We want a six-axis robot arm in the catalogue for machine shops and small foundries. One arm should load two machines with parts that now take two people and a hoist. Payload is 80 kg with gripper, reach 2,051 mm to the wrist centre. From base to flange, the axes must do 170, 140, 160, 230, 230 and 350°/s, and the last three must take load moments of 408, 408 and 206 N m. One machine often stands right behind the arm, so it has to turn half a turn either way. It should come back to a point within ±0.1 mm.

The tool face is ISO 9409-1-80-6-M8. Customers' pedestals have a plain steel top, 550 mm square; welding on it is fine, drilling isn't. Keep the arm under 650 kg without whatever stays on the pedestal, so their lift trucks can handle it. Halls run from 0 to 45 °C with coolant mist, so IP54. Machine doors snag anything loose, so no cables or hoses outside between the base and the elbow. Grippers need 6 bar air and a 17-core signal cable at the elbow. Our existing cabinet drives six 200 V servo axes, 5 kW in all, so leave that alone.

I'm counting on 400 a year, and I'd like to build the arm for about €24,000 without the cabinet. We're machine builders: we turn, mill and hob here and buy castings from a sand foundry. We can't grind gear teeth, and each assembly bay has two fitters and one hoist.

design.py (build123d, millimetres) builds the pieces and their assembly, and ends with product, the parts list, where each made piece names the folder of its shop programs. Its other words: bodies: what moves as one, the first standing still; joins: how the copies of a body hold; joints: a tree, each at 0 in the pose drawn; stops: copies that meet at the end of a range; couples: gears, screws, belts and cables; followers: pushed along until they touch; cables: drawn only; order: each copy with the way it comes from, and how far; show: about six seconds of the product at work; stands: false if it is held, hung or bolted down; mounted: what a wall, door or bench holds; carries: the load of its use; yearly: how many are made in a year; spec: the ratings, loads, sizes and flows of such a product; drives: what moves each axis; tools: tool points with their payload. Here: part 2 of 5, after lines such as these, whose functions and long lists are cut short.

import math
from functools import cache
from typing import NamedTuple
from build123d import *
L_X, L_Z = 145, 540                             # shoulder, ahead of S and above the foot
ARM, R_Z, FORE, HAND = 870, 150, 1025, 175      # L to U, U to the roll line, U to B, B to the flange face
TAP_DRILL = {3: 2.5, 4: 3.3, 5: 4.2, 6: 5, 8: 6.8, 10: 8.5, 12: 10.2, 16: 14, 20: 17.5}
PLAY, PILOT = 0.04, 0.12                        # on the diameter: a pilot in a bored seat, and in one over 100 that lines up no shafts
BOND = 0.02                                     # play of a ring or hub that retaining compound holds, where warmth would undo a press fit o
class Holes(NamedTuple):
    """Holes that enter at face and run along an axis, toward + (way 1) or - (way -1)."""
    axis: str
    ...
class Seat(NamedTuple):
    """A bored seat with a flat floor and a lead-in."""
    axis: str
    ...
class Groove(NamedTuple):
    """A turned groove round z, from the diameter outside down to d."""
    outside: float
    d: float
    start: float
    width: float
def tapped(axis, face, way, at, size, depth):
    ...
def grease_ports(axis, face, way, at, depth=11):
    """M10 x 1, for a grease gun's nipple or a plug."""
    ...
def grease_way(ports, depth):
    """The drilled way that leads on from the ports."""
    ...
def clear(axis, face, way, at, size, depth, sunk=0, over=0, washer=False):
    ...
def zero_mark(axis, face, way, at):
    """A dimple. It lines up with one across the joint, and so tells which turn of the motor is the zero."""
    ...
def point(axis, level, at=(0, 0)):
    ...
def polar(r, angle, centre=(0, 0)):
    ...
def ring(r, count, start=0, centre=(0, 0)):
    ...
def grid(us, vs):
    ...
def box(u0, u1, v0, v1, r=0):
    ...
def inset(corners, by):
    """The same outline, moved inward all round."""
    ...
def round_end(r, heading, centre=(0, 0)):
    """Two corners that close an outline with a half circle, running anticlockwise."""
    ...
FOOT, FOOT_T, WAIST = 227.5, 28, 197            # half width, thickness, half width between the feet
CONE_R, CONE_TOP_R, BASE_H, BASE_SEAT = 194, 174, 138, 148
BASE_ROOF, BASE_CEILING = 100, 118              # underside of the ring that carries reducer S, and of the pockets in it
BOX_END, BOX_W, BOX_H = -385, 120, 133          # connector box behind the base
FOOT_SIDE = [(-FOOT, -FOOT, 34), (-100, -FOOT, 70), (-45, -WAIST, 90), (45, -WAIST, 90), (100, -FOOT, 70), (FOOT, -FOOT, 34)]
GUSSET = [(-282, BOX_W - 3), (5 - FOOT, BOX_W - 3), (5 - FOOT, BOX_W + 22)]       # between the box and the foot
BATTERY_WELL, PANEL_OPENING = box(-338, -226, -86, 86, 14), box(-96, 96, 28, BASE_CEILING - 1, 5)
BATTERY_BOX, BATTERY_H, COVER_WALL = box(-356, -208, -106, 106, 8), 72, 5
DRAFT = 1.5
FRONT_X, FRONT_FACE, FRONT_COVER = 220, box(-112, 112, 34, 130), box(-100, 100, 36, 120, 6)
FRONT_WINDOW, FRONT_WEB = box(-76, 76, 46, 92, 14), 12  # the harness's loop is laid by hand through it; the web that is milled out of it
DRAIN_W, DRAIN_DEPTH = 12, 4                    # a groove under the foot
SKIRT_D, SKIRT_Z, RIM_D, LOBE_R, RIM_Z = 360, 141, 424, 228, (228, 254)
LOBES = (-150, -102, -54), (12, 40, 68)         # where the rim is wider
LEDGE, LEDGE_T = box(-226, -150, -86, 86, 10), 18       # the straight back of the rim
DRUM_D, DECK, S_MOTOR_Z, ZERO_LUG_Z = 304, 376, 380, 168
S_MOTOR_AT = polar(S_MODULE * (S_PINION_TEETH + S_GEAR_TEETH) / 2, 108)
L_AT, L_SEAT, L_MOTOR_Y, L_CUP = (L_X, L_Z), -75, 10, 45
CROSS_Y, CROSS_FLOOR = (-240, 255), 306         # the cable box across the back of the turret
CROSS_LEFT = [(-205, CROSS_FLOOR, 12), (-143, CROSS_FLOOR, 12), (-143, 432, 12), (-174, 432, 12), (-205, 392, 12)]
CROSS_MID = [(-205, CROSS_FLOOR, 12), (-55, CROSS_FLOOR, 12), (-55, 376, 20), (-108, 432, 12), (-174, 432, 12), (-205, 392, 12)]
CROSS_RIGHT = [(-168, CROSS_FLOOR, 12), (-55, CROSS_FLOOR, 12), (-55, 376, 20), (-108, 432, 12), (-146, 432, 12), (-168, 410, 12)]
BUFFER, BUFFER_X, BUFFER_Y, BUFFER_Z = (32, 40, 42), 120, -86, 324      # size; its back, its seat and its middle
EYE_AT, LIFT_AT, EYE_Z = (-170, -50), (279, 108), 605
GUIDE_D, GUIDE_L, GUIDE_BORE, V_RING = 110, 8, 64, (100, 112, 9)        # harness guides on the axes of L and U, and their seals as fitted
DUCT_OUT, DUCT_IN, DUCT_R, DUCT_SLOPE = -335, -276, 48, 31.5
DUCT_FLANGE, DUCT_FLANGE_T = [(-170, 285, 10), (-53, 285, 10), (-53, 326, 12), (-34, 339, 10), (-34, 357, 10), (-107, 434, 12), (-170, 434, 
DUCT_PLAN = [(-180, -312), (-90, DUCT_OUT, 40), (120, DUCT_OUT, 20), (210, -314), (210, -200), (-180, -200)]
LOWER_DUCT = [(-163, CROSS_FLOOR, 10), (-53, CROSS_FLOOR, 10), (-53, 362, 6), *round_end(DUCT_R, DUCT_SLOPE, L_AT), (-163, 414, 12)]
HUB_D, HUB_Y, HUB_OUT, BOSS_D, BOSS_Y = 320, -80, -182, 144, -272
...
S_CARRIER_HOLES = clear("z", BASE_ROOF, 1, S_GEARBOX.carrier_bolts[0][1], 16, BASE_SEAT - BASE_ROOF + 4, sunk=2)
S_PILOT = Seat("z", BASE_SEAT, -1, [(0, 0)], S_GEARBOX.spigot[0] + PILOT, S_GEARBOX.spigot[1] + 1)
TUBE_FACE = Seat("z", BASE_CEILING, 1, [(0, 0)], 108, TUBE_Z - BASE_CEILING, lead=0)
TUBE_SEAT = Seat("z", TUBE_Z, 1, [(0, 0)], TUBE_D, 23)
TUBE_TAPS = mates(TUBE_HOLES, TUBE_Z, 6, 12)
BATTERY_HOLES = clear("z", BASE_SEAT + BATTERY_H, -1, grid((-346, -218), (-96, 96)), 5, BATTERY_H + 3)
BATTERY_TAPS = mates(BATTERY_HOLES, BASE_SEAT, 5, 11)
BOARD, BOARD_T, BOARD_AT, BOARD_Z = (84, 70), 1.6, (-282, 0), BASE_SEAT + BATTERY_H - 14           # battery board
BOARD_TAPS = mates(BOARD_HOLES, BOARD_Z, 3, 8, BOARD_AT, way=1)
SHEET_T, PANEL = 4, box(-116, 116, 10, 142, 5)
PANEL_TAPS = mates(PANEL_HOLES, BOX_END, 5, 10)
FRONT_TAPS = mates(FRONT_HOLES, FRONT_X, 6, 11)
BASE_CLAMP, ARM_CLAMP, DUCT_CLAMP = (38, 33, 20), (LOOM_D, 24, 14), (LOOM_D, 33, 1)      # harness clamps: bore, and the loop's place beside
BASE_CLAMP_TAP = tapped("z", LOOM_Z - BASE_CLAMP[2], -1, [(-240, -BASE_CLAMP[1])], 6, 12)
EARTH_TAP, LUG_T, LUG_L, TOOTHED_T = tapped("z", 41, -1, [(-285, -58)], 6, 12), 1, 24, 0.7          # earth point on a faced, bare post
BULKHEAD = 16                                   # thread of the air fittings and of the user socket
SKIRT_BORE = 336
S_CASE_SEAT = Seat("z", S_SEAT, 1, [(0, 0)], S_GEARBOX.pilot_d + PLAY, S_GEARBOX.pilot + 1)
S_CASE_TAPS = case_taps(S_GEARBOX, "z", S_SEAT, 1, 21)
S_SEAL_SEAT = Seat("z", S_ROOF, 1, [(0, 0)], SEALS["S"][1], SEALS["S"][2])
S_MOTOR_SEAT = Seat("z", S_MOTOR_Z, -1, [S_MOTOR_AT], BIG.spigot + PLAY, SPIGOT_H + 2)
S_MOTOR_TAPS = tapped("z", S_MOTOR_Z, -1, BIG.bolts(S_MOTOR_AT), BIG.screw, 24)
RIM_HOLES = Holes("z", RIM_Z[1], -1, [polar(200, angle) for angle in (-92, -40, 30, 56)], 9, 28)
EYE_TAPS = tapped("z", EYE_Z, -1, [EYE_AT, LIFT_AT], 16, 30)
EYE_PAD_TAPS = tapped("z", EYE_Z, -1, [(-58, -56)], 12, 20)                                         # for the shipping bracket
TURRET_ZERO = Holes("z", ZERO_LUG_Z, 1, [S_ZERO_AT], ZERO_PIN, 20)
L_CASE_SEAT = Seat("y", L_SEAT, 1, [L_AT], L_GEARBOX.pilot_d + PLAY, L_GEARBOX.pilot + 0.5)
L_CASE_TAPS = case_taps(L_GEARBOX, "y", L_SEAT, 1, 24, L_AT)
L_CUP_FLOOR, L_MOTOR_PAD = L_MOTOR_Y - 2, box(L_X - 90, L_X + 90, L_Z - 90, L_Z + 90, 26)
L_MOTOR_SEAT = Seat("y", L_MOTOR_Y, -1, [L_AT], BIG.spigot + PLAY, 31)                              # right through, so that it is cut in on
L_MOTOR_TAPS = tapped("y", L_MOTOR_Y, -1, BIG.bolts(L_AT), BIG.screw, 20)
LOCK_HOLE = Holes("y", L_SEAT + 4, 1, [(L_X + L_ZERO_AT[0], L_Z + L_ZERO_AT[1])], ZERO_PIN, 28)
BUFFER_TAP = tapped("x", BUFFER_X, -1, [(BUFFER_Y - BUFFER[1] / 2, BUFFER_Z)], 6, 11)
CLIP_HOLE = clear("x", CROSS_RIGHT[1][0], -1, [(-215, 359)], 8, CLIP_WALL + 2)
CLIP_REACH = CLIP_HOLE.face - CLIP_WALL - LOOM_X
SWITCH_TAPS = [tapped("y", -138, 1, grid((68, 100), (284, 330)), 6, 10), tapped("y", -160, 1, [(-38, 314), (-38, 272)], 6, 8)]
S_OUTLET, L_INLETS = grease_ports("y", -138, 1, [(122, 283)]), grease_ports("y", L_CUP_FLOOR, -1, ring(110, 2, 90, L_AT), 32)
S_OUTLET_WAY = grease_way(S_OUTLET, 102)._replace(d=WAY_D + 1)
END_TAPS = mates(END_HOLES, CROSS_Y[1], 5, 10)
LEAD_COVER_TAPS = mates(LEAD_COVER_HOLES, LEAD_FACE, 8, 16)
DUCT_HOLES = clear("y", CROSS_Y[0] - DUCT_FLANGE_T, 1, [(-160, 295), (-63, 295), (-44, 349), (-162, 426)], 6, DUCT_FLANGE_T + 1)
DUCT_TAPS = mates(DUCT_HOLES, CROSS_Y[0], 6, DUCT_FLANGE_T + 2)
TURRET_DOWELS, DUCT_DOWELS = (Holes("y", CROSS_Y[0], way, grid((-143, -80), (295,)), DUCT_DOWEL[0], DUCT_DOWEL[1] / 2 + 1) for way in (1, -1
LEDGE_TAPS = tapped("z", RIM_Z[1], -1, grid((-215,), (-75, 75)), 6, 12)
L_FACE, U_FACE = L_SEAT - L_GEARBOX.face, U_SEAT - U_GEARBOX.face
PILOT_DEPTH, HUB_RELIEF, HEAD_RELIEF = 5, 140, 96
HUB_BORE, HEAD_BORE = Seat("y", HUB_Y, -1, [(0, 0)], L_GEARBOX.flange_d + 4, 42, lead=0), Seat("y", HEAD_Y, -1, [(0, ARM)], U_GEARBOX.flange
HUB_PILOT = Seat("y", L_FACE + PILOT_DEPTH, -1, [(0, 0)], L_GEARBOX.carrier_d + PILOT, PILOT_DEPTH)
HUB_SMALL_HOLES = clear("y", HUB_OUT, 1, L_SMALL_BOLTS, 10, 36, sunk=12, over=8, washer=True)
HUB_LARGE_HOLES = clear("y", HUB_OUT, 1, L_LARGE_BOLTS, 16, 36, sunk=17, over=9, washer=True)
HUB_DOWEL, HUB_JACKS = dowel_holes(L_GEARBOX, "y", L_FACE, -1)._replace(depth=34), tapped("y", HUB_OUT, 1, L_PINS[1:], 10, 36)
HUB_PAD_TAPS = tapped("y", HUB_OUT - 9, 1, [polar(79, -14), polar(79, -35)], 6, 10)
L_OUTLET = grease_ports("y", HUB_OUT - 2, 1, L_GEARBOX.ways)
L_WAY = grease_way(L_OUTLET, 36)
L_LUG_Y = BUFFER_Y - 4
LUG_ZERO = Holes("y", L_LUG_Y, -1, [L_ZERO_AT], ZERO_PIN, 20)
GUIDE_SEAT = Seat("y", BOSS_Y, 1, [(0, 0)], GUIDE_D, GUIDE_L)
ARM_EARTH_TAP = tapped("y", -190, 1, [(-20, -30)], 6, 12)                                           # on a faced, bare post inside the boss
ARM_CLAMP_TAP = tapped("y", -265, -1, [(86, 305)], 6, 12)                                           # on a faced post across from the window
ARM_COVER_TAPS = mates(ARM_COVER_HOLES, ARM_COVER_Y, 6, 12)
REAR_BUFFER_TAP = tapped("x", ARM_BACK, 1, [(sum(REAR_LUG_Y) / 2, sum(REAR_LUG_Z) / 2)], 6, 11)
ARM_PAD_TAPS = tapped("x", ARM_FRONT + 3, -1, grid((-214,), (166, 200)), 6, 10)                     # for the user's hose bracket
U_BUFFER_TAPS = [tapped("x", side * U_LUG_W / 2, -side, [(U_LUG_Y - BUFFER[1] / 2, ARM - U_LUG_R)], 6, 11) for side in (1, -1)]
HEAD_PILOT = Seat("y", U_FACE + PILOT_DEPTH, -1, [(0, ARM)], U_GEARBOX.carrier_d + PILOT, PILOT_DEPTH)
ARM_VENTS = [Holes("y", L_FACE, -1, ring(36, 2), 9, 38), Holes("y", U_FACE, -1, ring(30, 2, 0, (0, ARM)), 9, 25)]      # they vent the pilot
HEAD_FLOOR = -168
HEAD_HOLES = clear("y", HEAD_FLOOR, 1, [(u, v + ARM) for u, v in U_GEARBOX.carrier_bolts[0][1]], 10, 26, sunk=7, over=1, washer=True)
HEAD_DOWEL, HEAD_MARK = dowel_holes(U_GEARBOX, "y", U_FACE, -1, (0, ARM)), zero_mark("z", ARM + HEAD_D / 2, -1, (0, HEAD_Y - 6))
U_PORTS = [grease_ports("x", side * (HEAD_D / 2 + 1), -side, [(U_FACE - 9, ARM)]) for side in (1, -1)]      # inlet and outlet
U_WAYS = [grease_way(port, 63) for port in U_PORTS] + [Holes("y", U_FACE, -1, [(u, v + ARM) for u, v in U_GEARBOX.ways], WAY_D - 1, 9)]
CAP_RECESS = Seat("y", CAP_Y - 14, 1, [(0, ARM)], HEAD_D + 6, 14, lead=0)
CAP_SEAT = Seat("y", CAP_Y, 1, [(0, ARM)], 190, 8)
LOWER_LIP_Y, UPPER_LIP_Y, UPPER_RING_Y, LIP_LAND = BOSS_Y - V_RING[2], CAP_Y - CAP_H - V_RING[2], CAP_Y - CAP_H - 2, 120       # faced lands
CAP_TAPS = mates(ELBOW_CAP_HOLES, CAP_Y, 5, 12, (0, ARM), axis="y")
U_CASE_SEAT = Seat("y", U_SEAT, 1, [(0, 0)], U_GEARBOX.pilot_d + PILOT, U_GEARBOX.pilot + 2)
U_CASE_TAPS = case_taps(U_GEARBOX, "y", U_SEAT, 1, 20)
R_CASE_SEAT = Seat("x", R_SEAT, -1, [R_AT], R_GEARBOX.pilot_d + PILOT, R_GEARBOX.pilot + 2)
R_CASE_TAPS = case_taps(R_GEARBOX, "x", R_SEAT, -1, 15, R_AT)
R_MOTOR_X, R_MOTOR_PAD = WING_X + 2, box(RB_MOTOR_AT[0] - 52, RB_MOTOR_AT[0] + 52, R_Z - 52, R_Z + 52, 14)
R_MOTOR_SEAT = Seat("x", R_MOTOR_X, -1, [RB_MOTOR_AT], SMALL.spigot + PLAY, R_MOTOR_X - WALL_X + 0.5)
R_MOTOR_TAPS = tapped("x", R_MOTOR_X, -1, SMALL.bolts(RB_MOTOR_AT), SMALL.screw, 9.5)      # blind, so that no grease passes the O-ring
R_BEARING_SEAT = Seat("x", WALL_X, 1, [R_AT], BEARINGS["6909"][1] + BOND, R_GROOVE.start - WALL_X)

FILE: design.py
PIN_SEAT = Holes("x", WALL_X, 1, [IDLER_AT], PIN_D, 10)
MOTOR_PLATE = box(-62, 230, 80, 256, 12)
PLATE_POCKET, GEAR_ROOM = inset(MOTOR_PLATE, -2), [(-55, 95, 54), (220, 95, 10), (220, 208, 10), (60, 208, 16), (38, 238, 16), (-38, 238, 30), (-38, 192, 10), (-55, 173, 40)]
GEAR_MOUTH, MOUTH_LIP = Seat("x", PLATE_X[1], 1, [R_AT], WHEEL_TIP + 2, 12, lead=0), box(-60, -49, 110, 190)       # the wheels pass a milled lip, which leaves the plate a land of 9 at its narrowest
MOTOR_PLATE_HOLES = clear("x", PLATE_X[0], 1, [(-36, 87), (40, 87), (125, 87), (216, 87), (219, 240), (145, 240), (72, 240), (-54, 114)], 6, 19)
SUNK_PLATE_HOLES = clear("x", PLATE_X[0], 1, [(-54, 190), (-52, 246), (10, 248)], 6, 19, sunk=6.5)       # under the flange of motor T
PLATE_DOWELS = Holes("x", PLATE_X[0], 1, [(115, 236), (190, 236)], 8, WING_X - PLATE_X[0] + 1)
MOTOR_PLATE_TAPS = tapped("x", PLATE_X[1], 1, MOTOR_PLATE_HOLES.at + SUNK_PLATE_HOLES.at, 6, 14)
REAR_MOTOR_SEATS = Seat("x", PLATE_X[0], 1, [RB_MOTOR_AT, T_MOTOR_AT], SMALL.spigot + PLAY, PLATE_X[1] - PLATE_X[0] + 0.5)
REAR_MOTOR_TAPS = tapped("x", PLATE_X[0], 1, SMALL.bolts(RB_MOTOR_AT) + SMALL.bolts(T_MOTOR_AT), SMALL.screw, 12)
PIN_SOCKET = Seat("x", PLATE_X[1], -1, [IDLER_AT], PIN_D + 2 * PLAY, 9)
NUT_POCKET = Seat("x", PLATE_X[1], -1, [R_AT], 25, 7, lead=0)
HOOD_EARS = [(60, TOP_Z + 7), (190, TOP_Z + 7), (-30, -15), (215, -15)]
HOOD_HOLES = clear("x", BACK_X - 10, 1, HOOD_EARS, 6, 14)
HOOD_TAPS = mates(HOOD_HOLES, BACK_X, 6, 15)
SIDE_HOLES = clear("y", FAR_Y + 6, -1, [(-70, -80), (70, -81.5), (197, -80.5), (214, 53.5), (74, 53.5), (60, 258), (-30, 259)], 5, 9)
SIDE_TAPS = mates(SIDE_HOLES, FAR_Y, 5, 12)
FOOT_SCREWS = clear("y", DUCT_PAD_Y - 12, 1, [(245, 256), (244, 149), (207, 140), (148, 255)], 6, 15)
FOOT_TAPS = mates(FOOT_SCREWS, DUCT_PAD_Y, 6, 12)
LID_HOLES = clear("y", UPPER_Y[1] - 8, 1, LID_SCREWS, 6, 11)
LID_TAPS = mates(LID_HOLES, UPPER_Y[1], 6, 14)
DUCT_CLAMP_TAP = LID_TAPS._replace(at=[polar(DUCT_CLAMP[1], UPPER_SLOPE - 90, polar(143, UPPER_SLOPE))])
USER_X, USER_PLATE = CHIN_X + 4, box(23, 147, -15, 47, 4)
USER_HOLES = clear("x", USER_X + SHEET_T, -1, grid((30, 140), (-8, 40)), 5, SHEET_T + 1)
USER_TAPS = mates(USER_HOLES, USER_X, 5, 9.5)
USER_SOCKET, USER_AIR = (Holes("x", USER_X + SHEET_T, -1, [place], BULKHEAD + 0.5, SHEET_T + 1) for place in ((110, 20), (62, 8)))
GROMMET_AT, GROMMET_D, SHELF_T, GROMMET_WAYS = (192, RB_MOTOR_AT[0]), 40, 14, ((7, -3), (5, 14))    # the plugs of motor R pass through its hole
CHAMBER_PORTS = grease_ports("x", WING_X, -1, [(106, 198), (106, 105)], WING_X - WALL_X + 3)        # outlet and inlet of the gear chamber
R_INLET, R_OUTLET = grease_ports("y", SIDE_Y - 7.5, 1, [R_BOSS_AT]), grease_ports("x", R_GEARBOX.body_d / 2, -1, [(0, 52)], 23.5)      # into the tunnel; out of the reducer's case
R_WAY = grease_way(R_INLET, 60)
ELBOW_PORTS = [grease_ports("y", STRIKER_Y, 1, [(156, 41)], 64), grease_ports("y", SIDE_Y, 1, [(148, -34)], 16)]       # they hold the housing on the machine, and are plugged
CORE_VENT = grease_ports("y", SIDE_Y - 7.5, 1, [(110, 205)], 22)                                    # plugged
STRIKER_TAP, STRIKER_HOLE = grease_ports("y", STRIKER_Y, 1, [polar(156, 37)]), Holes("y", STRIKER_Y, 1, [polar(160, 26)], 10, 16)      # for the shipping brace
RING_MARK = zero_mark("z", U_RING_D / 2, -1, (0, U_SEAT + 9))
NOSE_TAPS = [tapped("y", -86, 1, grid((271,), (R_Z - 19, R_Z + 19)), 6, 10), tapped("z", TOP_Z + 6, -1, grid((246,), (-44, 68)), 8, 12)]      # for the user's hose brackets
ELBOW_LOOM_X, ELBOW_LOOM_Z = 204, TOP_Z - ELBOW_WALL - CLIP_REACH
ELBOW_CLIP_HOLE = clear("z", TOP_Z, -1, [(ELBOW_LOOM_X, -20)], 8, ELBOW_WALL + 2)

# ---------------------------------------------------------------- seats and holes: forearm and wrist
ROOT_PILOT = Seat("x", ROOT_X, 1, [(0, 0)], R_GEARBOX.spigot[0] + PLAY, 8)
ROOT_HOLES = clear("x", ROOT_X + ROOT_T + ROOT_PAD, -1, R_GEARBOX.carrier_bolts[0][1], 6, ROOT_T + ROOT_PAD + 1)
ROOT_PAD_W, ROOT_DOWEL, ROOT_MARK = 14, dowel_holes(R_GEARBOX, "x", ROOT_X, 1), zero_mark("y", -ROOT_D / 2, 1, (ROOT_X + 6, 0))
NOSE_SEAT = Seat("x", FORE + KNUCKLE_D / 2, -1, [(0, 0)], 65, 26, lead=0)
NECK_SEAT = Seat("x", FORE - B_PINION[3] - SHIM, -1, [(0, 0)], BEARINGS["6906"][1] + BOND, 2 * BEARINGS["6906"][2], over=27, lead=0)
B_CASE_SEAT = Seat("y", KNUCKLE_Y[0], 1, [(FORE, 0)], B_GEARBOX.pilot_d + PLAY, B_GEARBOX.pilot + 1)
B_CASE_TAPS = case_taps(B_GEARBOX, "y", KNUCKLE_Y[0], 1, 13, (FORE, 0))
SLEEVE_SEAT = Seat("y", KNUCKLE_Y[1], -1, [(FORE, 0)], CARTRIDGE_D, 13)
SLEEVE_TAPS = mates(SLEEVE_HOLES, KNUCKLE_Y[1], 5, 14, (FORE, 0), axis="y")
KNUCKLE_PORTS = [grease_ports("z", side * KNUCKLE_D / 2, -side, [(FORE, 0)], 12) for side in (1, -1)]       # inlets of B
KNUCKLE_MARK, FORK_MARK = zero_mark("z", B_FLANGE_D / 2, -1, (FORE, -44)), zero_mark("z", RING_D / 2, -1, (0, -62))
CLAMP_TAPS = [tapped("z", 56, -1, grid((610, 846), (-16, 16)), 6, 8), tapped("z", -56, 1, grid((610,), (-16, 16)), 6, 8)]
RING_SEAT = Seat("y", RING_Y, 1, [(0, 0)], SEALS["B"][1], FORK_Y[0] - 4 - RING_Y)                   # the lip seal stops on its floor
RING_BORE = Seat("y", FORK_Y[0] - 4, 1, [(0, 0)], B_FLANGE_D + 5, 5, lead=0)
CAP_PILOT_R, CAP_SPIGOT_R = (B_GEARBOX.carrier_d + PLAY) / 2, (RING_SEAT.d - PLAY) / 2
WRIST_CAP = [(0, 10), (CAP_PILOT_R, 10), (CAP_PILOT_R, 5.6), (CAP_PILOT_R + 0.6, 5), (61, 5), (64, -6), (75.2, -6), (CAP_SPIGOT_R, -5), (CAP_SPIGOT_R, 0), (RING_D / 2, 0), (RING_D / 2, 5), (RING_D / 2 - 1, 6),
             (76, 6), (59, RING_Y - CAP_FACE), (0, RING_Y - CAP_FACE)]
CAP_GROOVE = Groove(RING_SEAT.d, RING_SEAT.d - 2 * O_GROOVE[1], -4.2, O_GROOVE[0])
CAP_RIM_HOLES = clear("z", 6, -1, ring(84, 20, 9), 5, 7)
CAP_FACE_HOLES = clear("z", RING_Y - CAP_FACE, -1, B_BOLTS, 8, 18, sunk=7.5, washer=True)
CAP_DOWELS, B_OUTLET = dowel_holes(B_GEARBOX, "z", WRIST_CAP[0][1], 1), grease_ports("z", RING_Y - CAP_FACE, -1, [(0, 0)], 19)
CAP_RIM_JACKS = tapped("z", 6, -1, ring(84, 4, 90)[:3], 5, 8)
CAP_JACKS = tapped("z", RING_Y - CAP_FACE, -1, ring(50, 2, 163), 4, 8)                             # for a puller
RING_TAPS = mates(CAP_RIM_HOLES, RING_Y, 5, 12, axis="y", way=1)
RING_DRAINS = Holes("y", RING_Y, 1, [polar(84, 135), polar(84, 225)], TAP_DRILL[5], FORK_Y[0] - RING_Y + 1)            # two of those run through, to hold it on the machine
SUPPORT_SEAT = Seat("y", GEAR_FLOOR, -1, [(0, 0)], BEARINGS["6814"][1] + BOND, GEAR_FLOOR - SUPPORT_Y)
SUPPORT_SEAL_SEAT = Seat("y", SUPPORT_Y, -1, [(0, 0)], SEALS["Support"][1], SEALS["Support"][2] + 0.5, lead=0)
SUPPORT_BORE = Seat("y", SUPPORT_Y - SUPPORT_SEAL_SEAT.depth, -1, [(0, 0)], SEALS["Support"][0] + 2, 3.5, lead=0)
CARTRIDGE_RECESS = Seat("y", GEAR_FLOOR, -1, [(CROSS_X, 0)], CARTRIDGE_FLANGE[0] + 1, CARTRIDGE_FLANGE[1], lead=0)
CARTRIDGE_SEAT = Seat("y", CARTRIDGE_Y, -1, [(CROSS_X, 0)], CARTRIDGE_D, CARTRIDGE_Y - 11)          # it runs on past the mitre gear
CARTRIDGE_TAPS = mates(CARTRIDGE_HOLES, CARTRIDGE_Y, 4, 8, (CROSS_X, 0), axis="y")
CHEEK_ROOM, CHEEK_T = inset(CHEEK, 11), 6
CHEEK_HOLES = clear("y", CHEEK_Y + CHEEK_T, -1, [polar(53.5, a) for a in (90, 150, 210, 270)] + [polar(53.5, a, (CROSS_X, 0)) for a in (90, 30, -30, -90)], 4, CHEEK_T + 1)
CHEEK_TAPS = mates(CHEEK_HOLES, CHEEK_Y, 4, 10)
CHEEK_GREASE = grease_ports("y", CHEEK_Y + CHEEK_T, -1, grid((CROSS_X / 2,), (36, -36)), CHEEK_T + 3)
T_CASE_SEAT = Seat("x", T_SEAT, -1, [(0, 0)], T_GEARBOX.pilot_d + PILOT, T_GEARBOX.pilot + 1)
T_CASE_TAPS = case_taps(T_GEARBOX, "x", T_SEAT, -1, 12)
MARK_TAPS, MARK_PIN = tapped("y", -103, 1, [(103, 0), (117, 0)], 5, 8), Holes("y", -103, 1, [(110, 0)], 4, 8)
T_INLET, T_OUTLET = grease_ports("z", HAND_D / 2, -1, [(108, 0)], 10), grease_ports("z", T_GEARBOX.face + T_GEARBOX.spigot[1], -1, [(0, 0)], 16)      # the outlet lies in the carrier's middle
T_WAY = grease_way(T_INLET, 38)
FLANGE_T = HAND - T_SEAT - T_GEARBOX.face       # ISO 9409-1-80-6-M8: spigot 100 h7, bore 50 H7, dowel 8 H7
TOOL_FLANGE = [(25 + PLAY / 4, 0.5), (25.5, 0), (54, 0), (54, 5), (50, 5), (50, FLANGE_T - 0.6), (49.4, FLANGE_T), (25.6, FLANGE_T), (25 + PLAY / 4, FLANGE_T - 0.6)]
FLANGE_HOLES = clear("z", FLANGE_T, -1, T_GEARBOX.carrier_bolts[0][1], 6, FLANGE_T + 1, sunk=6.5)
TOOL_TAPS = tapped("z", FLANGE_T, -1, ring(40, 6, 30), 8, FLANGE_T + 3)
TOOL_DOWEL = Holes("z", FLANGE_T, -1, [(40, 0)], 8, FLANGE_T + 2)
FLANGE_DOWEL = Holes("z", FLANGE_T, -1, T_GEARBOX.dowels[1], T_GEARBOX.dowels[0], FLANGE_T + 2)
T_MARK = zero_mark("z", T_GEARBOX.flange, -1, (62, 0))       # on the case, beside the tool's dowel hole at T = 0


# ---------------------------------------------------------------- features
def plane(axis, level, at=(0, 0)):
    """The sketch plane across an axis. Its coordinates are (y, z) across x, (x, z) across y and (x, y) across z."""
    return Plane(point(axis, level, at), (0, 1, 0) if axis == "x" else (1, 0, 0), point(axis, -1 if axis == "y" else 1))


def outline(corners):
    """A flat face through corners (u, v) or (u, v, radius)."""
    spots, edges, ends = [Vector(*c[:2]) for c in corners], [], []
    for k, here in enumerate(spots):
        radius = corners[k][2] if len(corners[k]) > 2 else 0
        back, on = (spots[k - 1] - here).normalized(), (spots[(k + 1) % len(spots)] - here).normalized()
        half = math.radians(back.get_angle(on)) / 2
        run = radius / math.tan(half)
        ends.append((here + back * run, here + (back + on).normalized() * (radius / math.sin(half) - radius) if radius else None, here + on * run))
    for k, (start, crown, end) in enumerate(ends):
        if crown is not None:
            edges.append(Edge.make_three_point_arc(start, crown, end))
        if (ends[(k + 1) % len(ends)][0] - end).length > 1e-5:
            edges.append(Edge.make_line(end, ends[(k + 1) % len(ends)][0]))
    return Face(Wire(edges))


def pad(axis, start, end, corners, edge=0, heel=0, draft=0):
    """An outline drawn along an axis from start to end. It narrows by draft, and is rounded by heel at the start and by edge at the end."""
    way = Vector(point(axis, 1 if end > start else -1))
    if draft:
        solid = blend(axis, [(start, corners), (end, inset(corners, abs(end - start) * math.tan(math.radians(draft))))])
    else:
        solid = Solid.extrude(plane(axis, start) * outline(corners), way * abs(end - start))
    return eased(eased(solid, axis, end, edge), axis, start, heel)


def blend(axis, sections, ruled=True):
    """A loft through sections (level, corners)."""
    return Solid.make_loft([(plane(axis, level) * outline(corners)).outer_wire() for level, corners in sections], ruled)


def eased(solid, axis, level, radius):
    """The solid with the rim of its end at that level rounded."""
    return solid.fillet(radius, rim(solid, axis, level)) if radius else solid


def rim(shape, axis, level):
    k = "xyz".index(axis)
    return [e for e in shape.edges() if all(abs(tuple(e @ t)[k] - level) < 1e-4 for t in (0, 0.4, 1))]


def spun(axis, corners, at=(0, 0)):
    """A profile of corners (radius, level) or (radius, level, rounding), revolved about an axis through at."""
    way, side = Vector(point(axis, 1)), Vector(plane(axis, 0).x_dir)
    section = Plane(point(axis, 0, at), side, side.cross(way)) * outline(corners)
    return Solid.revolve(section, 360, Axis(point(axis, 0, at), way))


def rod(axis, d, start, end, at=(0, 0), bore=0, edge=0):
    """A round bar or tube, with the rim at its end rounded by edge."""
    return spun(axis, [(bore / 2, start), (d / 2, start), (d / 2, end, edge), (bore / 2, end)], at)


def sector(radii, half, start, end):
    """A piece of a ring round z, half degrees to each side of +x."""
    return Solid.revolve(Plane.XZ * outline(box(*radii, start, end)), 2 * half, Axis.Z).rotate(Axis.Z, -half)


def cut(*tools):
    add(list(tools), mode=Mode.SUBTRACT)


def join(part, radius, *solids):
    """Adds solids to the part that is being built, and blends them in along their seams."""
    add(list(solids))
    fillet([e for e in part.edges(Select.NEW) if is_corner(part.part, e)], radius)


def is_corner(shape, edge, angle=10):
    sides = [f for f in shape.faces() if any(edge.is_same(e) for e in f.edges())]
    return len(sides) == 2 and sides[0].normal_at(edge @ 0.5).get_angle(sides[1].normal_at(edge @ 0.5)) > angle


def drill(*features):
    """Cuts seats and hole patterns into the part that is being built."""
    if features:
        cut(*[spun(f.axis, [(r, f.face + f.way * deep) for r, deep in f.section()], at) for f in features for at in f.at])


# ---------------------------------------------------------------- outer shapes of the castings
@cache
def base_skin():
    with BuildPart() as p:
        add(spun("z", [(0, 0), (340, 0), (340, FOOT_T), (CONE_R, FOOT_T, 10), (CONE_R - 3, 82, 150), (CONE_TOP_R, BASE_H, 5), (122, BASE_H), (120, BASE_SEAT), (0, BASE_SEAT)]))
        for angle in (45, 135, 225, 315):       # posts between the anchors
            join(p, 7, pad("z", 10, 120, [*round_end(19, angle + 180, polar(130, angle)), *round_end(19, angle, polar(212, angle))], edge=8, draft=DRAFT))
        join(p, 7, pad("z", 10, 126, box(90, FOOT - 3, -108, 108, 14), edge=8, draft=DRAFT))       # block behind the front cover
        add(pad("z", 0, BASE_SEAT, FOOT_SIDE + [(-x, -y, r) for x, y, r in FOOT_SIDE], draft=DRAFT), mode=Mode.INTERSECT)
        join(p, 6, pad("z", 0, BOX_H - 2, box(BOX_END + 6, -90, -BOX_W, BOX_W, 12), edge=8, draft=DRAFT))
        add([pad("z", 0, FOOT_T, [(x, side * y) for x, y in GUSSET], draft=DRAFT) for side in (1, -1)])
        add(pad("z", 0, BASE_SEAT, box(BOX_END - 10, -322, -BOX_W - 3, BOX_W + 3, 8), draft=DRAFT))
        join(p, 2, pad("z", BOX_H - 10, BASE_SEAT, box(-340, -200, -108, 108, 10), draft=DRAFT))
        add(pad("z", 60, 130, box(-13, 13, CONE_TOP_R - 10, S_INLET.face + 1, 5), edge=4, draft=DRAFT))
        cut(pad("x", BOX_END, BOX_END - 20, box(-150, 150, -10, 170)))
    return p.part


def turret_rim():
    with BuildSketch(Plane.XY.offset(RIM_Z[0])) as plan:
        for lobe in LOBES:
            Polygon(*[polar(400, a) for a in lobe], polar(100, lobe[-1]), polar(100, lobe[0]), align=None)
        Circle(LOBE_R, mode=Mode.INTERSECT)
        Circle(RIM_D / 2)
        fillet(plan.vertices().filter_by(lambda v: abs(v.Y) > 1), 7)
    return eased(eased(Solid.extrude(plan.sketch.face(), (0, 0, RIM_Z[1] - RIM_Z[0])), "z", RIM_Z[0], 4), "z", RIM_Z[1], 4)


def eye_bracket():
    """The web behind the shoulder, with the pad of the lifting eye."""
    with BuildPart() as p:
        add(pad("z", EYE_Z, 548, [*round_end(32, 180, EYE_AT), (-120, -82, 30), (-104, -70, 30), (40, -70, 14), (40, -18, 14)], edge=12))
        join(p, 3, pad("z", 330, 570, box(-162, 20, -62, -34, 10)))
        add(spun("z", [(0, 500), (4, 500), (26, 552), (0, 552)], (EYE_AT[0] + 8, -48)))
        cut(*[rod("z", 16, EYE_Z + 1, EYE_Z - 14, (EYE_PAD_TAPS.at[0][0] + side * 19, -70), edge=3) for side in (1, -1)])       # scallops beside its thread
        add(spun("y", [(27, -58), (27, -65, 1.4), (32, -65, 1.4), (32, -58)], (-102, 489)))
    return p.part


@cache
def turret_skin():
    x, y = S_MOTOR_AT
    with BuildPart() as p:
        add(spun("z", [(0, SKIRT_Z), (SKIRT_D / 2, SKIRT_Z, 3), (SKIRT_D / 2, RIM_Z[0] + 8), (DRUM_D / 2, RIM_Z[0] + 8), (DRUM_D / 2, DECK, 20), (0, DECK)]).rotate(Axis.Z, 180))
        join(p, 8, turret_rim())
        join(p, 3, pad("z", RIM_Z[0] + 4, ZERO_LUG_Z, box(170, 203, -13, 13, 5), edge=4))    # lug for the setting pin
        join(p, 5, pad("z", RIM_Z[0] + 6, DECK - 20, [*round_end(49, 288, polar(110, 108)), *round_end(49, 108, S_MOTOR_AT)]))
        join(p, 3, pad("z", CROSS_FLOOR + 4, S_MOTOR_Z, box(-165, x + 93, y - 93, y + 93, 22), heel=12))
        join(p, 6, pad("z", RIM_Z[1] - 10, 520, box(26, 196, L_SEAT + 12, 32, 16)))        # pedestal
        add(spun("y", [(0, L_SEAT), (170, L_SEAT), (170, -16, 8), (150, -16, 8), (150, L_CUP, 5), (0, L_CUP)], L_AT))
        join(p, 2, eye_bracket())
        join(p, 2, pad("z", EYE_Z, 560, [(240, -40, 14), (304, -40, 14), *round_end(25, 90, LIFT_AT), (254, 40, 40)], edge=12))       # front lifting lug
        join(p, 3, pad("y", L_SEAT + 4, -45, [(215, 660, 3), (280, 620, 3), *round_end(16, 90, (264, 700))], edge=3, heel=3))         # lug for the shipping lock
        join(p, 2, blend("y", [(CROSS_Y[0], CROSS_RIGHT), (-130, CROSS_MID), (-48, CROSS_MID)]))
        add([pad("y", -48, CROSS_Y[1], CROSS_LEFT), pad("z", CROSS_FLOOR + 2, DECK - 1, box(-150, -112, -52, 80))])
        add([pad("y", CROSS_Y[0], CROSS_Y[0] + DUCT_FLANGE_T, DUCT_FLANGE, edge=1.5), pad("y", *REAR_LUG_Y, REAR_PAD, edge=2, heel=2), pad("z", RIM_Z[1] - LEDGE_T, RIM_Z[1], LEDGE, edge=3, heel=3)])
        join(p, 3, pad("y", -70, -138, box(50, 114, 274, 348, 6), edge=4))                 # pads for a limit switch
        join(p, 3, pad("y", -120, -160, box(-50, -26, 250, 326, 6), edge=4))
        join(p, 4, pad("y", -130, -158, box(2, 22, 250, 352, 8), edge=6))
        join(p, 3, pad("y", -50, BUFFER_Y, box(116, 160, 296, 352, 5)))                    # seat of the buffer, and the shoulder that takes its blow
        add(pad("y", BUFFER_Y + 6, BUFFER_Y - BUFFER[1], box(104, BUFFER_X, 299, 346, 2), edge=1.5))
        add([rod("y", 28, -70, S_OUTLET.face, *S_OUTLET.at, edge=3), pad("y", -120, -152, box(16, 46, 322, 336, 4), edge=3), rod("z", 16, RIM_Z[1] - 5, RIM_Z[1] + 12, (32, -160), edge=3)])
        cut(pad("y", BUFFER_Y, BUFFER_Y - BUFFER[1], box(BUFFER_X, 140, 300, 347)))
    return p.part


@cache
def arm_skin():
    with BuildPart() as p:
        add(pad("y", -320, -100, ARM_SIDE))
        add(pad("x", -150, 200, ARM_OUTER + ARM_INNER), mode=Mode.INTERSECT)
        fillet([e for f in p.faces() if abs(f.normal_at().Y) > 0.8 for e in f.edges() if is_corner(p.part, e) and 21 < e.center().Z < 899], ARM_EDGE)
        join(p, 7, spun("y", [(0, HUB_Y), (HUB_D / 2, HUB_Y, 2), (HUB_D / 2, HUB_OUT, 32), (BOSS_D / 2, HUB_OUT, 8), (BOSS_D / 2, BOSS_Y - 20), (0, BOSS_Y - 20)]))
        cut(rod("y", BOSS_D + 20, BOSS_Y, BOSS_Y - 20))
        join(p, 2, blend("z", [(-20, box(132, 150, -172, -152, 7)), (40, box(126, 154, -192, -153, 12)), (90, box(118, 154, -222, -155, 14)), (150, box(108, 152, -252, -160, 15))], ruled=False))
        add(spun("y", [(125, HUB_OUT + 6), (125, HUB_OUT), (127, HUB_OUT - 5, 2), (134, HUB_OUT - 5, 6), (152, HUB_OUT + 12), (145, HUB_OUT + 14)]))
        # The lug meets the L buffer 3 degrees past the forward soft limit. It stands on the arm's wall, and takes the drive's peak of 44 kN at 55 N/mm2
        add(pad("y", L_LUG_Y, -165, [(*polar(150, 50), 4), (*polar(222, 50), 6), (*polar(222, 63), 10), (*polar(150, 78), 4)], heel=3))
        add(pad("y", -145, U_LUG_Y, box(-U_LUG_W / 2, U_LUG_W / 2, ARM - U_LUG_R - 24, ARM - U_LUG_R + 23, 3), edge=2))
        add([pad("z", *REAR_LUG_Z, REAR_LUG), pad("y", ARM_COVER_Y - 12, ARM_COVER_Y, inset(ARM_COVER, -2))])
        add([pad("x", ARM_FRONT - 10, ARM_PAD_TAPS.face, corners, edge=2) for corners in (box(-190, -156, 640, 688, 6), box(-230, -198, 152, 214, 6))])      # pads on the arm's front, by the boss, round the plug and on the hub's rim
        add(pad("y", HUB_OUT + 2, HUB_PAD_TAPS.face, [(*polar(66, 2), 3), (*polar(87, 2), 7), (*polar(91, -19), 60), (*polar(87, -39), 4), (*polar(66, -45), 3)], edge=2))
        add(rod("y", 20, HUB_OUT + 2, L_OUTLET.face, *L_OUTLET.at, edge=1))
        add(pad("y", HUB_OUT + 20, HUB_OUT - 5.5, [(*polar(r, angle), 3) for r, angle in ((129, -57), (153, -57), (153, -36), (129, -36))], edge=1.5))
        add(spun("y", [(0, HEAD_Y), (HEAD_D / 2, HEAD_Y, 2), (HEAD_D / 2 + 2, CAP_Y), (0, CAP_Y)], (0, ARM)))
    return p.part

@cache
def elbow_skin():
    with BuildPart() as p:
        add(pad("y", SIDE_Y, FAR_Y, ELBOW_SIDE))
        cut(pad("y", NOSE_Y, FAR_Y, box(WING_X, NOSE_X, SHELF_Z, TOP_Z)))
        flat = rim(p.part, "x", BACK_X) + rim(p.part, "y", FAR_Y)
        fillet([e for e in p.edges() if e not in flat and (e.center().Y < NOSE_Y - 1 or e.center().Z < SHELF_Z - 1 or e.center().Z > TOP_Z - 1 and e.center().X > WING_X + 1) and not 61 < e.center().Z < 63], 10)
        join(p, 4, spun("y", [(0, U_SEAT), (U_RING_D / 2, U_SEAT, 5), (U_RING_D / 2, SIDE_Y + 12, 4), (0, SIDE_Y + 12)]))
        cut(pad("x", BACK_X, BACK_X - 60, box(SIDE_Y - 0.5, 0, -140, 140)))
        join(p, 2, spun("x", [(0, 250), (66, 250), (91, NOSE_X + 8, 8), (91, R_SEAT), (0, R_SEAT)], R_AT))
        join(p, 2, pad("y", SIDE_Y + 5, SIDE_Y - 4, box(86, 256, 78, 258, 8), edge=3))
        add(pad("y", SIDE_Y + 12, DUCT_PAD_Y, inset(UPPER_FOOT, -1)))
        join(p, 2, *[rod("y", 32, SIDE_Y + 5, port.face, *port.at, edge=1) for port in (R_INLET, CORE_VENT)])
        add(pad("z", U_RING_D / 2 - 5, U_RING_D / 2 + 2.5, box(-16, 16, SIDE_Y - 14, SIDE_Y + 4, 4), edge=1.5))       # pad behind the zero mark
        add([pad("y", SIDE_Y + 10, STRIKER_Y, STRIKER, edge=2), pad("y", SIDE_Y + 10, U_SEAT + 6, STRIKER_FLANKS[0][2:] + STRIKER_FLANKS[1][:1:-1])])
        add([pad("y", SIDE_Y + 14, SIDE_Y - 7, box(259, 270, low, high, 4), edge=3) for low, high in ((74, 116), (184, 258))])       # ribs and pads on the nose
        add([pad("y", SIDE_Y + 10, NOSE_TAPS[0].face, box(263, 280, R_Z - 28, R_Z + 28, 4), edge=2), *[rod("z", 26, TOP_Z - 8, NOSE_TAPS[1].face, place, edge=3) for place in NOSE_TAPS[1].at]])
        join(p, 2, pad("x", CHIN_X - 5, CHIN_X + 4, box(20, 150, -18, 50, 6)))             # pad of the user plate
        add([pad("x", WING_X - 5, R_MOTOR_X, R_MOTOR_PAD), rod("x", 26, WING_X - 5, WING_X + 5, IDLER_AT, edge=3)])     # the boss backs the idler pin's seat
        for y in (60, 190):
            join(p, 3, pad("x", BACK_X, BACK_X + 22, [(y - 11, TOP_Z - 6, 5), (y + 11, TOP_Z - 6, 5), *round_end(11, 90, (y, TOP_Z + 6))], edge=4))
    return p.part


def root_pads(height):
    """The faced pads on which the washers of the root's four bolt groups lie."""
    with BuildSketch(plane("x", ROOT_X + ROOT_T - 1)) as pads:
        for angle in R_GROUPS:
            SlotArc(CenterArc((0, 0), R_BOLT_R, angle - 1.5 * R_BOLT_STEP, 3 * R_BOLT_STEP), ROOT_PAD_W)
    return [Solid.extrude(face, (height + 1, 0, 0)) for face in pads.sketch.faces()]


@cache
def forearm_skin():
    with BuildPart() as p:
        add(spun("x", [(0, ROOT_X), (ROOT_D / 2, ROOT_X), (ROOT_D / 2, ROOT_X + ROOT_T), (53, ROOT_X + ROOT_T, 4), (50, 600, 500), (49.5, 845, 200), (43, 888, 100), (42, 908, 6), (NECK_D / 2, 916, 8),
                       (NECK_D / 2, FORE - 20), (0, FORE - 20)]).rotate(Axis.X, 45))
        rib = blend("x", [(ROOT_X + 10, box(-16, 16, 30, 71, 10)), (ROOT_X + ROOT_T + 8, box(-16, 16, 30, 71, 10)), (600, box(-13, 13, 22, 48, 10))])
        join(p, 3, *[rib.rotate(Axis.X, angle) for angle in (0, 90, 180, 270)])
        add(root_pads(ROOT_PAD))
        for x, up in ((610, 1), (610, -1), (846, 1)):       # pads for the user's hose clamps
            join(p, 4, pad("z", 25 * up, 56 * up, box(x - 11, x + 11, -28, 28, 9), edge=3))
        join(p, 5, spun("y", [(0, KNUCKLE_Y[0]), (B_FLANGE_D / 2, KNUCKLE_Y[0]), (B_FLANGE_D / 2, -36, 2), (KNUCKLE_D / 2, -36), (KNUCKLE_D / 2, KNUCKLE_Y[1], 6), (0, KNUCKLE_Y[1])], (FORE, 0)))
    return p.part


@cache
def wrist_skin():
    with BuildPart() as p:
        add(pad("y", FORK_Y[0] - 20, CHEEK_Y - 30, [(59, -16, 10), (92, -50, 10), (112, -50, 6), (112, 50, 6), (92, 50, 10), (59, 16, 10)]))
        join(p, 3, pad("y", CHEEK_Y, FORK_Y[1], CHEEK, edge=4))
        join(p, 3, pad("y", FORK_Y[0], -98, [(0, -88, 5), (120, -69, 10), (120, 69, 10), (0, 88, 5)], edge=9))
        join(p, 4, rod("y", RING_D, RING_Y, FORK_Y[0]).rotate(Axis.Y, 180))
        join(p, 2, spun("x", [(0, 94), (HAND_D / 2, 94, 14), (HAND_D / 2, T_SEAT), (0, T_SEAT)]).rotate(Axis.X, 90))
        cut(rod("y", RING_BORE.d, FORK_Y[0], -33))
        add(pad("y", -60, -103, box(94, 128, -11, 11, 5), edge=3))                          # pad for the zero mark
        add(rod("z", 18, 5 - HAND_D / 2, -3 - HAND_D / 2, (118, 0), edge=2))                # boss across from the grease inlet
    return p.part


def duct_bevel(face):
    """Along the lower duct's inner top edge, where the arm passes on its way down to its rear buffer."""
    return pad("x", -420, 100, [(face + 4, 16), (face + 4, 62), (face - 22, 62)]).rotate(Axis.Y, -DUCT_SLOPE).moved(Pos(L_X, 0, L_Z))


@cache
def lower_duct_skin():
    with BuildPart() as p:
        add(pad("y", DUCT_IN - 1, DUCT_OUT - 5, LOWER_DUCT))
        add(pad("z", 290, 620, DUCT_PLAN), mode=Mode.INTERSECT)
        fillet([e for f in p.faces() if f.normal_at().Y < -0.9 for e in f.edges() if is_corner(p.part, e)], 7)
        cut(duct_bevel(DUCT_IN))
        add(rod("y", BOSS_D - 8, DUCT_IN, DUCT_IN - 16, L_AT, edge=5))
        add([blend("y", [(CROSS_Y[0], CROSS_RIGHT), (-300, inset(CROSS_RIGHT, 7))]), pad("y", CROSS_Y[0], CROSS_Y[0] - DUCT_FLANGE_T, DUCT_FLANGE, edge=1.5)])
    return p.part


@cache
def upper_duct_skin():
    with BuildPart() as p:
        add(pad("y", UPPER_Y[1], UPPER_Y[2], UPPER_DUCT, edge=6))
        join(p, 3, rod("y", 176, UPPER_RING_Y, UPPER_Y[2] - 4, edge=8))
        join(p, 4, pad("y", UPPER_Y[2] - 10, DUCT_PAD_Y - 5, UPPER_LEG))
        join(p, 3, pad("y", DUCT_PAD_Y, DUCT_PAD_Y - 12, UPPER_FOOT, edge=3))
    return p.part


# ---------------------------------------------------------------- cored rooms
@cache
def base_room():
    with BuildPart() as p:
        add(spun("z", [(0, -4), (CONE_R - 16, -4), (CONE_R - 20, 60, 150), (CONE_TOP_R - 6, BASE_ROOF, 10), (62, BASE_ROOF, 6), (62, BASE_CEILING, 4), (0, BASE_CEILING)]))
        add([pad("x", BOX_END + 13, -196, box(-105, 105, 12, BASE_CEILING, 10), edge=8, heel=8), pad("x", -220, -120, box(-105, 105, 12, BASE_ROOF, 10))])
        add(pad("x", BOX_END - 4, BOX_END + 30, PANEL_OPENING))
        add(pad("z", BASE_CEILING - 20, BASE_SEAT + 4, BATTERY_WELL))
        add([pad("z", -4, BASE_ROOF, box(100, FRONT_X - 35, -92, 92, 10), edge=8), pad("x", FRONT_X - 45, FRONT_X - FRONT_WEB, inset(FRONT_WINDOW, 2))])
        cut(*[spun("z", [(0, 10), (14, 10), (9, tap.face, 1.5), (0, tap.face)], *tap.at) for tap in (BASE_CLAMP_TAP, EARTH_TAP)])       # posts
    return p.part


@cache
def turret_room():
    x, y = S_MOTOR_AT
    with BuildPart() as p:
        add(rod("z", SKIRT_BORE, SKIRT_Z - 4, S_SEAT))
        add(rod("z", 260, S_SEAT, S_ROOF, edge=2))                                      # chamber of the centre gear
        add(rod("z", 84, S_MOTOR_Z + 4, S_GEAR_Z - 8, S_MOTOR_AT, edge=3))              # and of its pinion
        add(rod("z", TUBE_D + 8, S_ROOF - 5, S_FLOOR + 5))
        add(pad("z", S_FLOOR, DECK - 10, [(-124, -56, 20), (-80, -104, 40), (-10, -128, 60), (80, -100, 60), (128, -30, 60), (116, 66, 50), (60, 116, 30), (22, 90, 20), (-118, 76, 20)], edge=8, heel=5))
        add(pad("y", -44, 14, [(146, RIM_Z[1] + 6, 8), (180, RIM_Z[1] + 6, 8), (180, 392, 10), (50, 400, 10), (50, S_FLOOR + 6, 10), (146, S_FLOOR + 6, 8)], edge=6, heel=6))       # pedestal
        add(pad("z", CROSS_FLOOR + 12, DECK - 12, box(-185, -90, -70, 70, 10), edge=6, heel=6))
        add(blend("y", [(CROSS_Y[0] - 4, inset(CROSS_RIGHT, 12)), (CROSS_Y[0], inset(CROSS_RIGHT, 12)), (-130, inset(CROSS_MID, 12)), (-62, inset(CROSS_MID, 12))]))
        add(pad("y", -70, CROSS_Y[1] + 4, inset(CROSS_LEFT, 13)))
        add(pad("z", CROSS_FLOOR + 16, DECK - 16, box(-170, -112, 60, y + 60, 10), edge=6, heel=6))
    return p.part


@cache
def shoulder_room():
    with BuildPart() as p:
        add(rod("y", 256, L_CUP + 0.5, L_CUP_FLOOR, L_AT, edge=4))
        cut(pad("y", L_CUP_FLOOR, L_MOTOR_Y, L_MOTOR_PAD))
        add(rod("y", 108, L_CUP, L_SEAT, L_AT))
        add(rod("y", 250, L_SEAT - 4, L_SEAT + 55, L_AT, edge=3))
    return p.part


@cache
def arm_room():
    inner = [(HEAD_FLOOR, 900), (HEAD_FLOOR, 770, 20), (-148, 735, 30), (-182, 470, 800), (-184, 200, 100), (-184, 0)]
    side = [(-21, 20), (34, 20), (34, 66, 50), (68, 130, 40), (ARM_FRONT - ARM_WALL, 144, 12), (ARM_FRONT - ARM_WALL, 746, 50), (112, 820, 60), (40, 860), (-50, 860), (-72, 808, 30), (-40, 746, 40), (-19, 690, 40), (-19, 200)]
    with BuildPart() as p:
        add(pad("y", -320, -100, side))
        add(pad("x", -150, 200, [(y + ARM_WALL - 3, *rest) for y, *rest in ARM_OUTER[:-1]] + [(ARM_OUTER[-1][0] + ARM_WALL - 3, 900)] + inner), mode=Mode.INTERSECT)
        add([rod("y", BOSS_D - 28, BOSS_Y + GUIDE_L + 6, -186, edge=6), rod("y", GUIDE_D - 6, BOSS_Y - 4, BOSS_Y + 20)])
        add(pad("y", ARM_COVER_Y - 30, ARM_COVER_Y + 4, ARM_WINDOW))
        cut(rod("y", 16, -180, ARM_EARTH_TAP.face, *ARM_EARTH_TAP.at), rod("y", 16, -285, ARM_CLAMP_TAP.face, *ARM_CLAMP_TAP.at))       # posts
        add(rod("y", 184, CAP_Y - 16, HEAD_FLOOR - 0.5, (0, ARM), edge=3))
        add([rod("y", HUB_BORE.d - 6, HUB_Y + 4, HUB_PILOT.face, edge=3), rod("y", HUB_RELIEF, HUB_Y, L_FACE - 3)])        # round the reducers
        add([rod("y", HEAD_BORE.d - 6, HEAD_Y + 4, HEAD_PILOT.face, (0, ARM), edge=3), rod("y", HEAD_RELIEF, HEAD_Y, U_FACE - 3, (0, ARM))])
    return p.part


def gear_chamber():
    return pad("x", PLATE_X[1] - 4, WALL_X, GEAR_ROOM) - pad("x", PLATE_X[1] - 4, PLATE_X[1] + GEAR_MOUTH.depth, MOUTH_LIP)


@cache
def elbow_room():
    with BuildPart() as p:
        add(pad("y", -58, FAR_Y + 4, [(-68, -76, 16), (194, -76, 16), (217, -27, 16), (221, SHELF_Z - SHELF_T, 6), (66, SHELF_Z - SHELF_T, 10), (66, 68, 8), (-68, 68, 16)], heel=5))
        add(pad("y", U_SEAT, -45, box(-67, 67, -67, 67, 19)))
        add(pad("y", -58, NOSE_Y - ELBOW_WALL, [(84, 30, 6), (215, 30, 6), (215, 76, 6), (260, 76, 12), (260, TOP_Z - ELBOW_WALL, 12), (84, TOP_Z - ELBOW_WALL, 12)], edge=5, heel=5))
        add(gear_chamber())
        add(pad("x", BACK_X - 4, PLATE_X[1], PLATE_POCKET))
        cut(rod("x", TUNNEL_D, 80, 264, R_AT), pad("y", -62, -6, box(R_BOSS_AT[0] - 13, R_BOSS_AT[0] + 13, R_BOSS_AT[1] - 13, R_Z, 12)))       # the tunnel, and the web that carries its grease way
        add([rod("x", TUNNEL_BORE, WALL_X - 5, R_SEAT, R_AT), rod("x", 80, 270, R_SEAT, R_AT), rod("z", 12, R_BOSS_AT[1] + 24, R_BOSS_AT[1] - 6, (R_BOSS_AT[0], -18), edge=3)])
        add(pad("y", DUCT_PAD_Y - 4, -50, inset(UPPER_LEG, 7)))
        add(pad("x", BACK_X - 4, -60, box(178, 232, 4, 66, 12)))                        # cable way to the rear motors
        add(rod("z", GROMMET_D, SHELF_Z - SHELF_T - 4, SHELF_Z + 4, GROMMET_AT))
        add(pad("x", 205, USER_X + 4, box(42, 128, -6, 38, 10)))
    return p.part


@cache
def forearm_room():
    with BuildPart() as p:
        add(spun("x", [(0, ROOT_X - 4), (33, ROOT_X - 4), (33, ROOT_X + 14), (42, ROOT_X + 36, 20), (39, 835, 100), (30, 900, 40), (20, 930, 20), (20, FORE - 30), (0, FORE - 30)]))
        add(pad("y", -36, 34, [*round_end(46, 180, (FORE, 0)), (FORE + 20, -46, 30), (FORE + 34, -26, 12), (FORE + 34, 26, 12), (FORE + 20, 46, 30)], edge=3, heel=3))
        add(rod("y", 68, KNUCKLE_Y[0] - 4, -30, (FORE, 0)))
    return p.part


@cache
def wrist_room():
    with BuildPart() as p:
        add(pad("y", GEAR_FLOOR, CHEEK_Y + 4, inset(CHEEK_ROOM, 3)))                    # its wall is milled, as the gears run close to it
        add([rod("y", SUPPORT_BORE.d - 6, FORK_Y[1] - 2, GEAR_FLOOR), rod("y", 84, SUPPORT_Y + 3, GEAR_FLOOR + 2)])
        add(pad("y", -26, 26, [(67, -10, 6), (94, -35, 10), (124, -35, 6), (124, 35, 6), (94, 35, 10), (67, 10, 6)], edge=4, heel=4))      # round the last mitre pair
    return p.part


@cache
def lower_duct_room():
    with BuildPart() as p:
        add(pad("y", DUCT_IN - 7, DUCT_OUT - 5, inset(LOWER_DUCT, 6)))
        add(pad("z", 290, 620, inset(DUCT_PLAN, 7)), mode=Mode.INTERSECT)
        cut(duct_bevel(DUCT_IN - 7), rod("y", BOSS_D - 12, DUCT_IN, LOWER_LIP_Y - 5, L_AT, edge=2))
        add([rod("y", 80, DUCT_IN + 4, DUCT_IN - 20, L_AT), rod("y", LIP_LAND + 4, DUCT_IN + 4, LOWER_LIP_Y, L_AT, edge=1.5)])
        add(blend("y", [(CROSS_Y[0] + 4, inset(CROSS_RIGHT, 8)), (-296, inset(CROSS_RIGHT, 14))]))
    return p.part


@cache
def upper_duct_room():
    with BuildPart() as p:
        add(pad("y", UPPER_Y[1] - 4, UPPER_Y[2] - 6, inset(UPPER_DUCT, 6), edge=3))
        cut(*[rod("y", 22, UPPER_Y[1] - 5, UPPER_Y[2], at) for at in LID_SCREWS], rod("y", 13, UPPER_Y[1] - 5, UPPER_Y[2], *DUCT_CLAMP_TAP.at))
        add(spun("y", [(0, UPPER_Y[1] + 10), (47, UPPER_Y[1] + 10), (47, UPPER_LIP_Y), (LIP_LAND / 2, UPPER_LIP_Y), (LIP_LAND / 2 + 1, UPPER_Y[2] + 1, 3), (80, UPPER_Y[2] + 1, 3), (80, UPPER_RING_Y + 4), (0, UPPER_RING_Y + 4)]))
        add(pad("y", UPPER_Y[1] + 10, DUCT_PAD_Y + 4, inset(UPPER_LEG, 7)))
    return p.part


# ---------------------------------------------------------------- castings
def make_base():
    with BuildPart() as p:
        add(base_skin())
        cut(base_room(), pad("x", FRONT_X, FOOT + 5, FRONT_FACE), pad("z", 0, DRAIN_DEPTH, box(-DRAIN_W / 2, DRAIN_W / 2, CONE_R - 30, WAIST + 10)))
        cut(pad("x", FRONT_X, FRONT_X - FRONT_WEB - 1, FRONT_WINDOW), sector((TRACK_R - TRACK_W / 2, TRACK_R + TRACK_W / 2), TRACK_HALF, TRACK_Z, BASE_H))
        drill(S_PILOT, TUBE_FACE, TUBE_SEAT, TUBE_TAPS, S_CARRIER_HOLES, ANCHOR_HOLES, FOOT_HOLES, BASE_PORTS, BATTERY_TAPS, PANEL_TAPS, BASE_CLAMP_TAP, EARTH_TAP)
        drill(S_INLET, *S_WAYS, FRONT_TAPS, BASE_ZERO, STOP_POCKETS)
    return p.part


def make_turret():
    with BuildPart() as p:
        add(turret_skin())
        cut(turret_room(), shoulder_room())
        drill(S_CASE_SEAT, S_CASE_TAPS, S_SEAL_SEAT, S_MOTOR_SEAT, S_MOTOR_TAPS, RIM_HOLES, EYE_TAPS, EYE_PAD_TAPS, TURRET_ZERO)
        drill(L_CASE_SEAT, L_CASE_TAPS, L_MOTOR_SEAT, L_MOTOR_TAPS, LOCK_HOLE, BUFFER_TAP, *SWITCH_TAPS, L_INLETS, S_OUTLET, S_OUTLET_WAY, CLIP_HOLE, END_TAPS, DUCT_TAPS, TURRET_DOWELS, LEDGE_TAPS, LEAD_COVER_TAPS)
    return p.part


def make_lower_arm():
    with BuildPart() as p:
        add(arm_skin())
        cut(arm_room())
        drill(HUB_BORE, HUB_PILOT, HUB_SMALL_HOLES, HUB_LARGE_HOLES, HUB_DOWEL, HUB_JACKS, HUB_PAD_TAPS, L_OUTLET, L_WAY, LUG_ZERO, GUIDE_SEAT, ARM_EARTH_TAP)
        drill(ARM_CLAMP_TAP, ARM_COVER_TAPS, REAR_BUFFER_TAP, ARM_PAD_TAPS)
        drill(HEAD_BORE, HEAD_PILOT, HEAD_HOLES, HEAD_DOWEL, HEAD_MARK, *U_PORTS, *U_WAYS, *U_BUFFER_TAPS, CAP_RECESS, CAP_SEAT, CAP_TAPS, *ARM_VENTS)
    return p.part


def make_elbow_housing():
    with BuildPart() as p:
        add(elbow_skin())
        cut(elbow_room())
        drill(U_CASE_SEAT, U_CASE_TAPS, R_CASE_SEAT, R_CASE_TAPS, R_MOTOR_SEAT, R_MOTOR_TAPS, R_BEARING_SEAT, GEAR_MOUTH, PIN_SEAT, R_INLET, R_WAY)
        drill(MOTOR_PLATE_TAPS, PLATE_DOWELS, HOOD_TAPS, SIDE_TAPS, FOOT_TAPS, USER_TAPS, CHAMBER_PORTS, *ELBOW_PORTS, CORE_VENT, STRIKER_TAP, STRIKER_HOLE, RING_MARK, *NOSE_TAPS, ELBOW_CLIP_HOLE)
    return p.part


def make_forearm():
    with BuildPart() as p:
        add(forearm_skin())
        cut(forearm_room(), rod("y", SLEEVE_RING + O_GROOVE[0], KNUCKLE_Y[1], KNUCKLE_Y[1] - O_GROOVE[1], (FORE, 0), bore=SLEEVE_RING - O_GROOVE[0]))
        drill(ROOT_PILOT, ROOT_HOLES, ROOT_DOWEL, ROOT_MARK, KNUCKLE_MARK, NOSE_SEAT, NECK_SEAT, B_CASE_SEAT, B_CASE_TAPS, SLEEVE_SEAT, SLEEVE_TAPS, *KNUCKLE_PORTS, *CLAMP_TAPS)
    return p.part

def make_wrist_housing():
    with BuildPart() as p:
        add(wrist_skin())
        cut(wrist_room(), pad("y", GEAR_FLOOR, CHEEK_Y, CHEEK_ROOM))
        drill(RING_SEAT, RING_BORE, RING_TAPS, RING_DRAINS, SUPPORT_SEAT, SUPPORT_SEAL_SEAT, SUPPORT_BORE, CARTRIDGE_RECESS, CARTRIDGE_SEAT, CARTRIDGE_TAPS, CHEEK_TAPS)
        drill(T_CASE_SEAT, T_CASE_TAPS, T_INLET, T_WAY, MARK_TAPS, MARK_PIN, FORK_MARK)
    return p.part


def make_lower_duct():
    with BuildPart() as p:
        add(lower_duct_skin())
        cut(lower_duct_room())
        drill(DUCT_HOLES, DUCT_DOWELS)
    return p.part


def make_upper_duct():
    with BuildPart() as p:
        add(upper_duct_skin())
        cut(upper_duct_room())
        drill(FOOT_SCREWS, LID_TAPS, DUCT_CLAMP_TAP)
    return p.part


# ---------------------------------------------------------------- covers: each is an outer shape less a cored room
def battery_box_shapes():
    top = BASE_SEAT + BATTERY_H
    with BuildPart() as room:
        add(pad("z", BASE_SEAT - 4, top - COVER_WALL, inset(BATTERY_BOX, COVER_WALL), edge=2, draft=DRAFT))
        cut(*[spun("z", [(0, BASE_SEAT - 5), (8, BASE_SEAT - 5), (10, top), (0, top)], at) for at in BATTERY_HOLES.at])
        cut(*[spun("z", [(0, BOARD_Z), (4.5, BOARD_Z), (5, top), (0, top)], at) for at in BOARD_TAPS.at])
    return pad("z", BASE_SEAT, top, BATTERY_BOX, edge=3, draft=DRAFT), room.part


def hood_shapes():
    with BuildPart() as p:
        add(eased(blend("x", HOOD), "x", HOOD[-1][0], 9))
        cut(pad("x", HOOD_STEP_X, HOOD[-1][0], HOOD_STEP, heel=6, draft=-2))
        for y, z in HOOD_EARS:
            up = 1 if z > 0 else -1
            add(pad("x", BACK_X, BACK_X - 10, [(y - 11 * up, z - 14 * up, 3), (y + 11 * up, z - 14 * up, 3), *round_end(10.5, 90 * up, (y, z))], draft=2))
    room = [(BACK_X + 4, inset(HOOD[0][1], COVER_WALL + 1)), *[(x + 1.5, inset(corners, COVER_WALL)) for x, corners in HOOD[1:-1]], (HOOD[-1][0] + COVER_WALL, inset(HOOD[-1][1], COVER_WALL))]
    return p.part, eased(blend("x", room), "x", room[-1][0], 5) - pad("x", HOOD_STEP_X + COVER_WALL, HOOD[-1][0], inset(HOOD_STEP, -COVER_WALL), heel=6 + COVER_WALL, draft=-2)
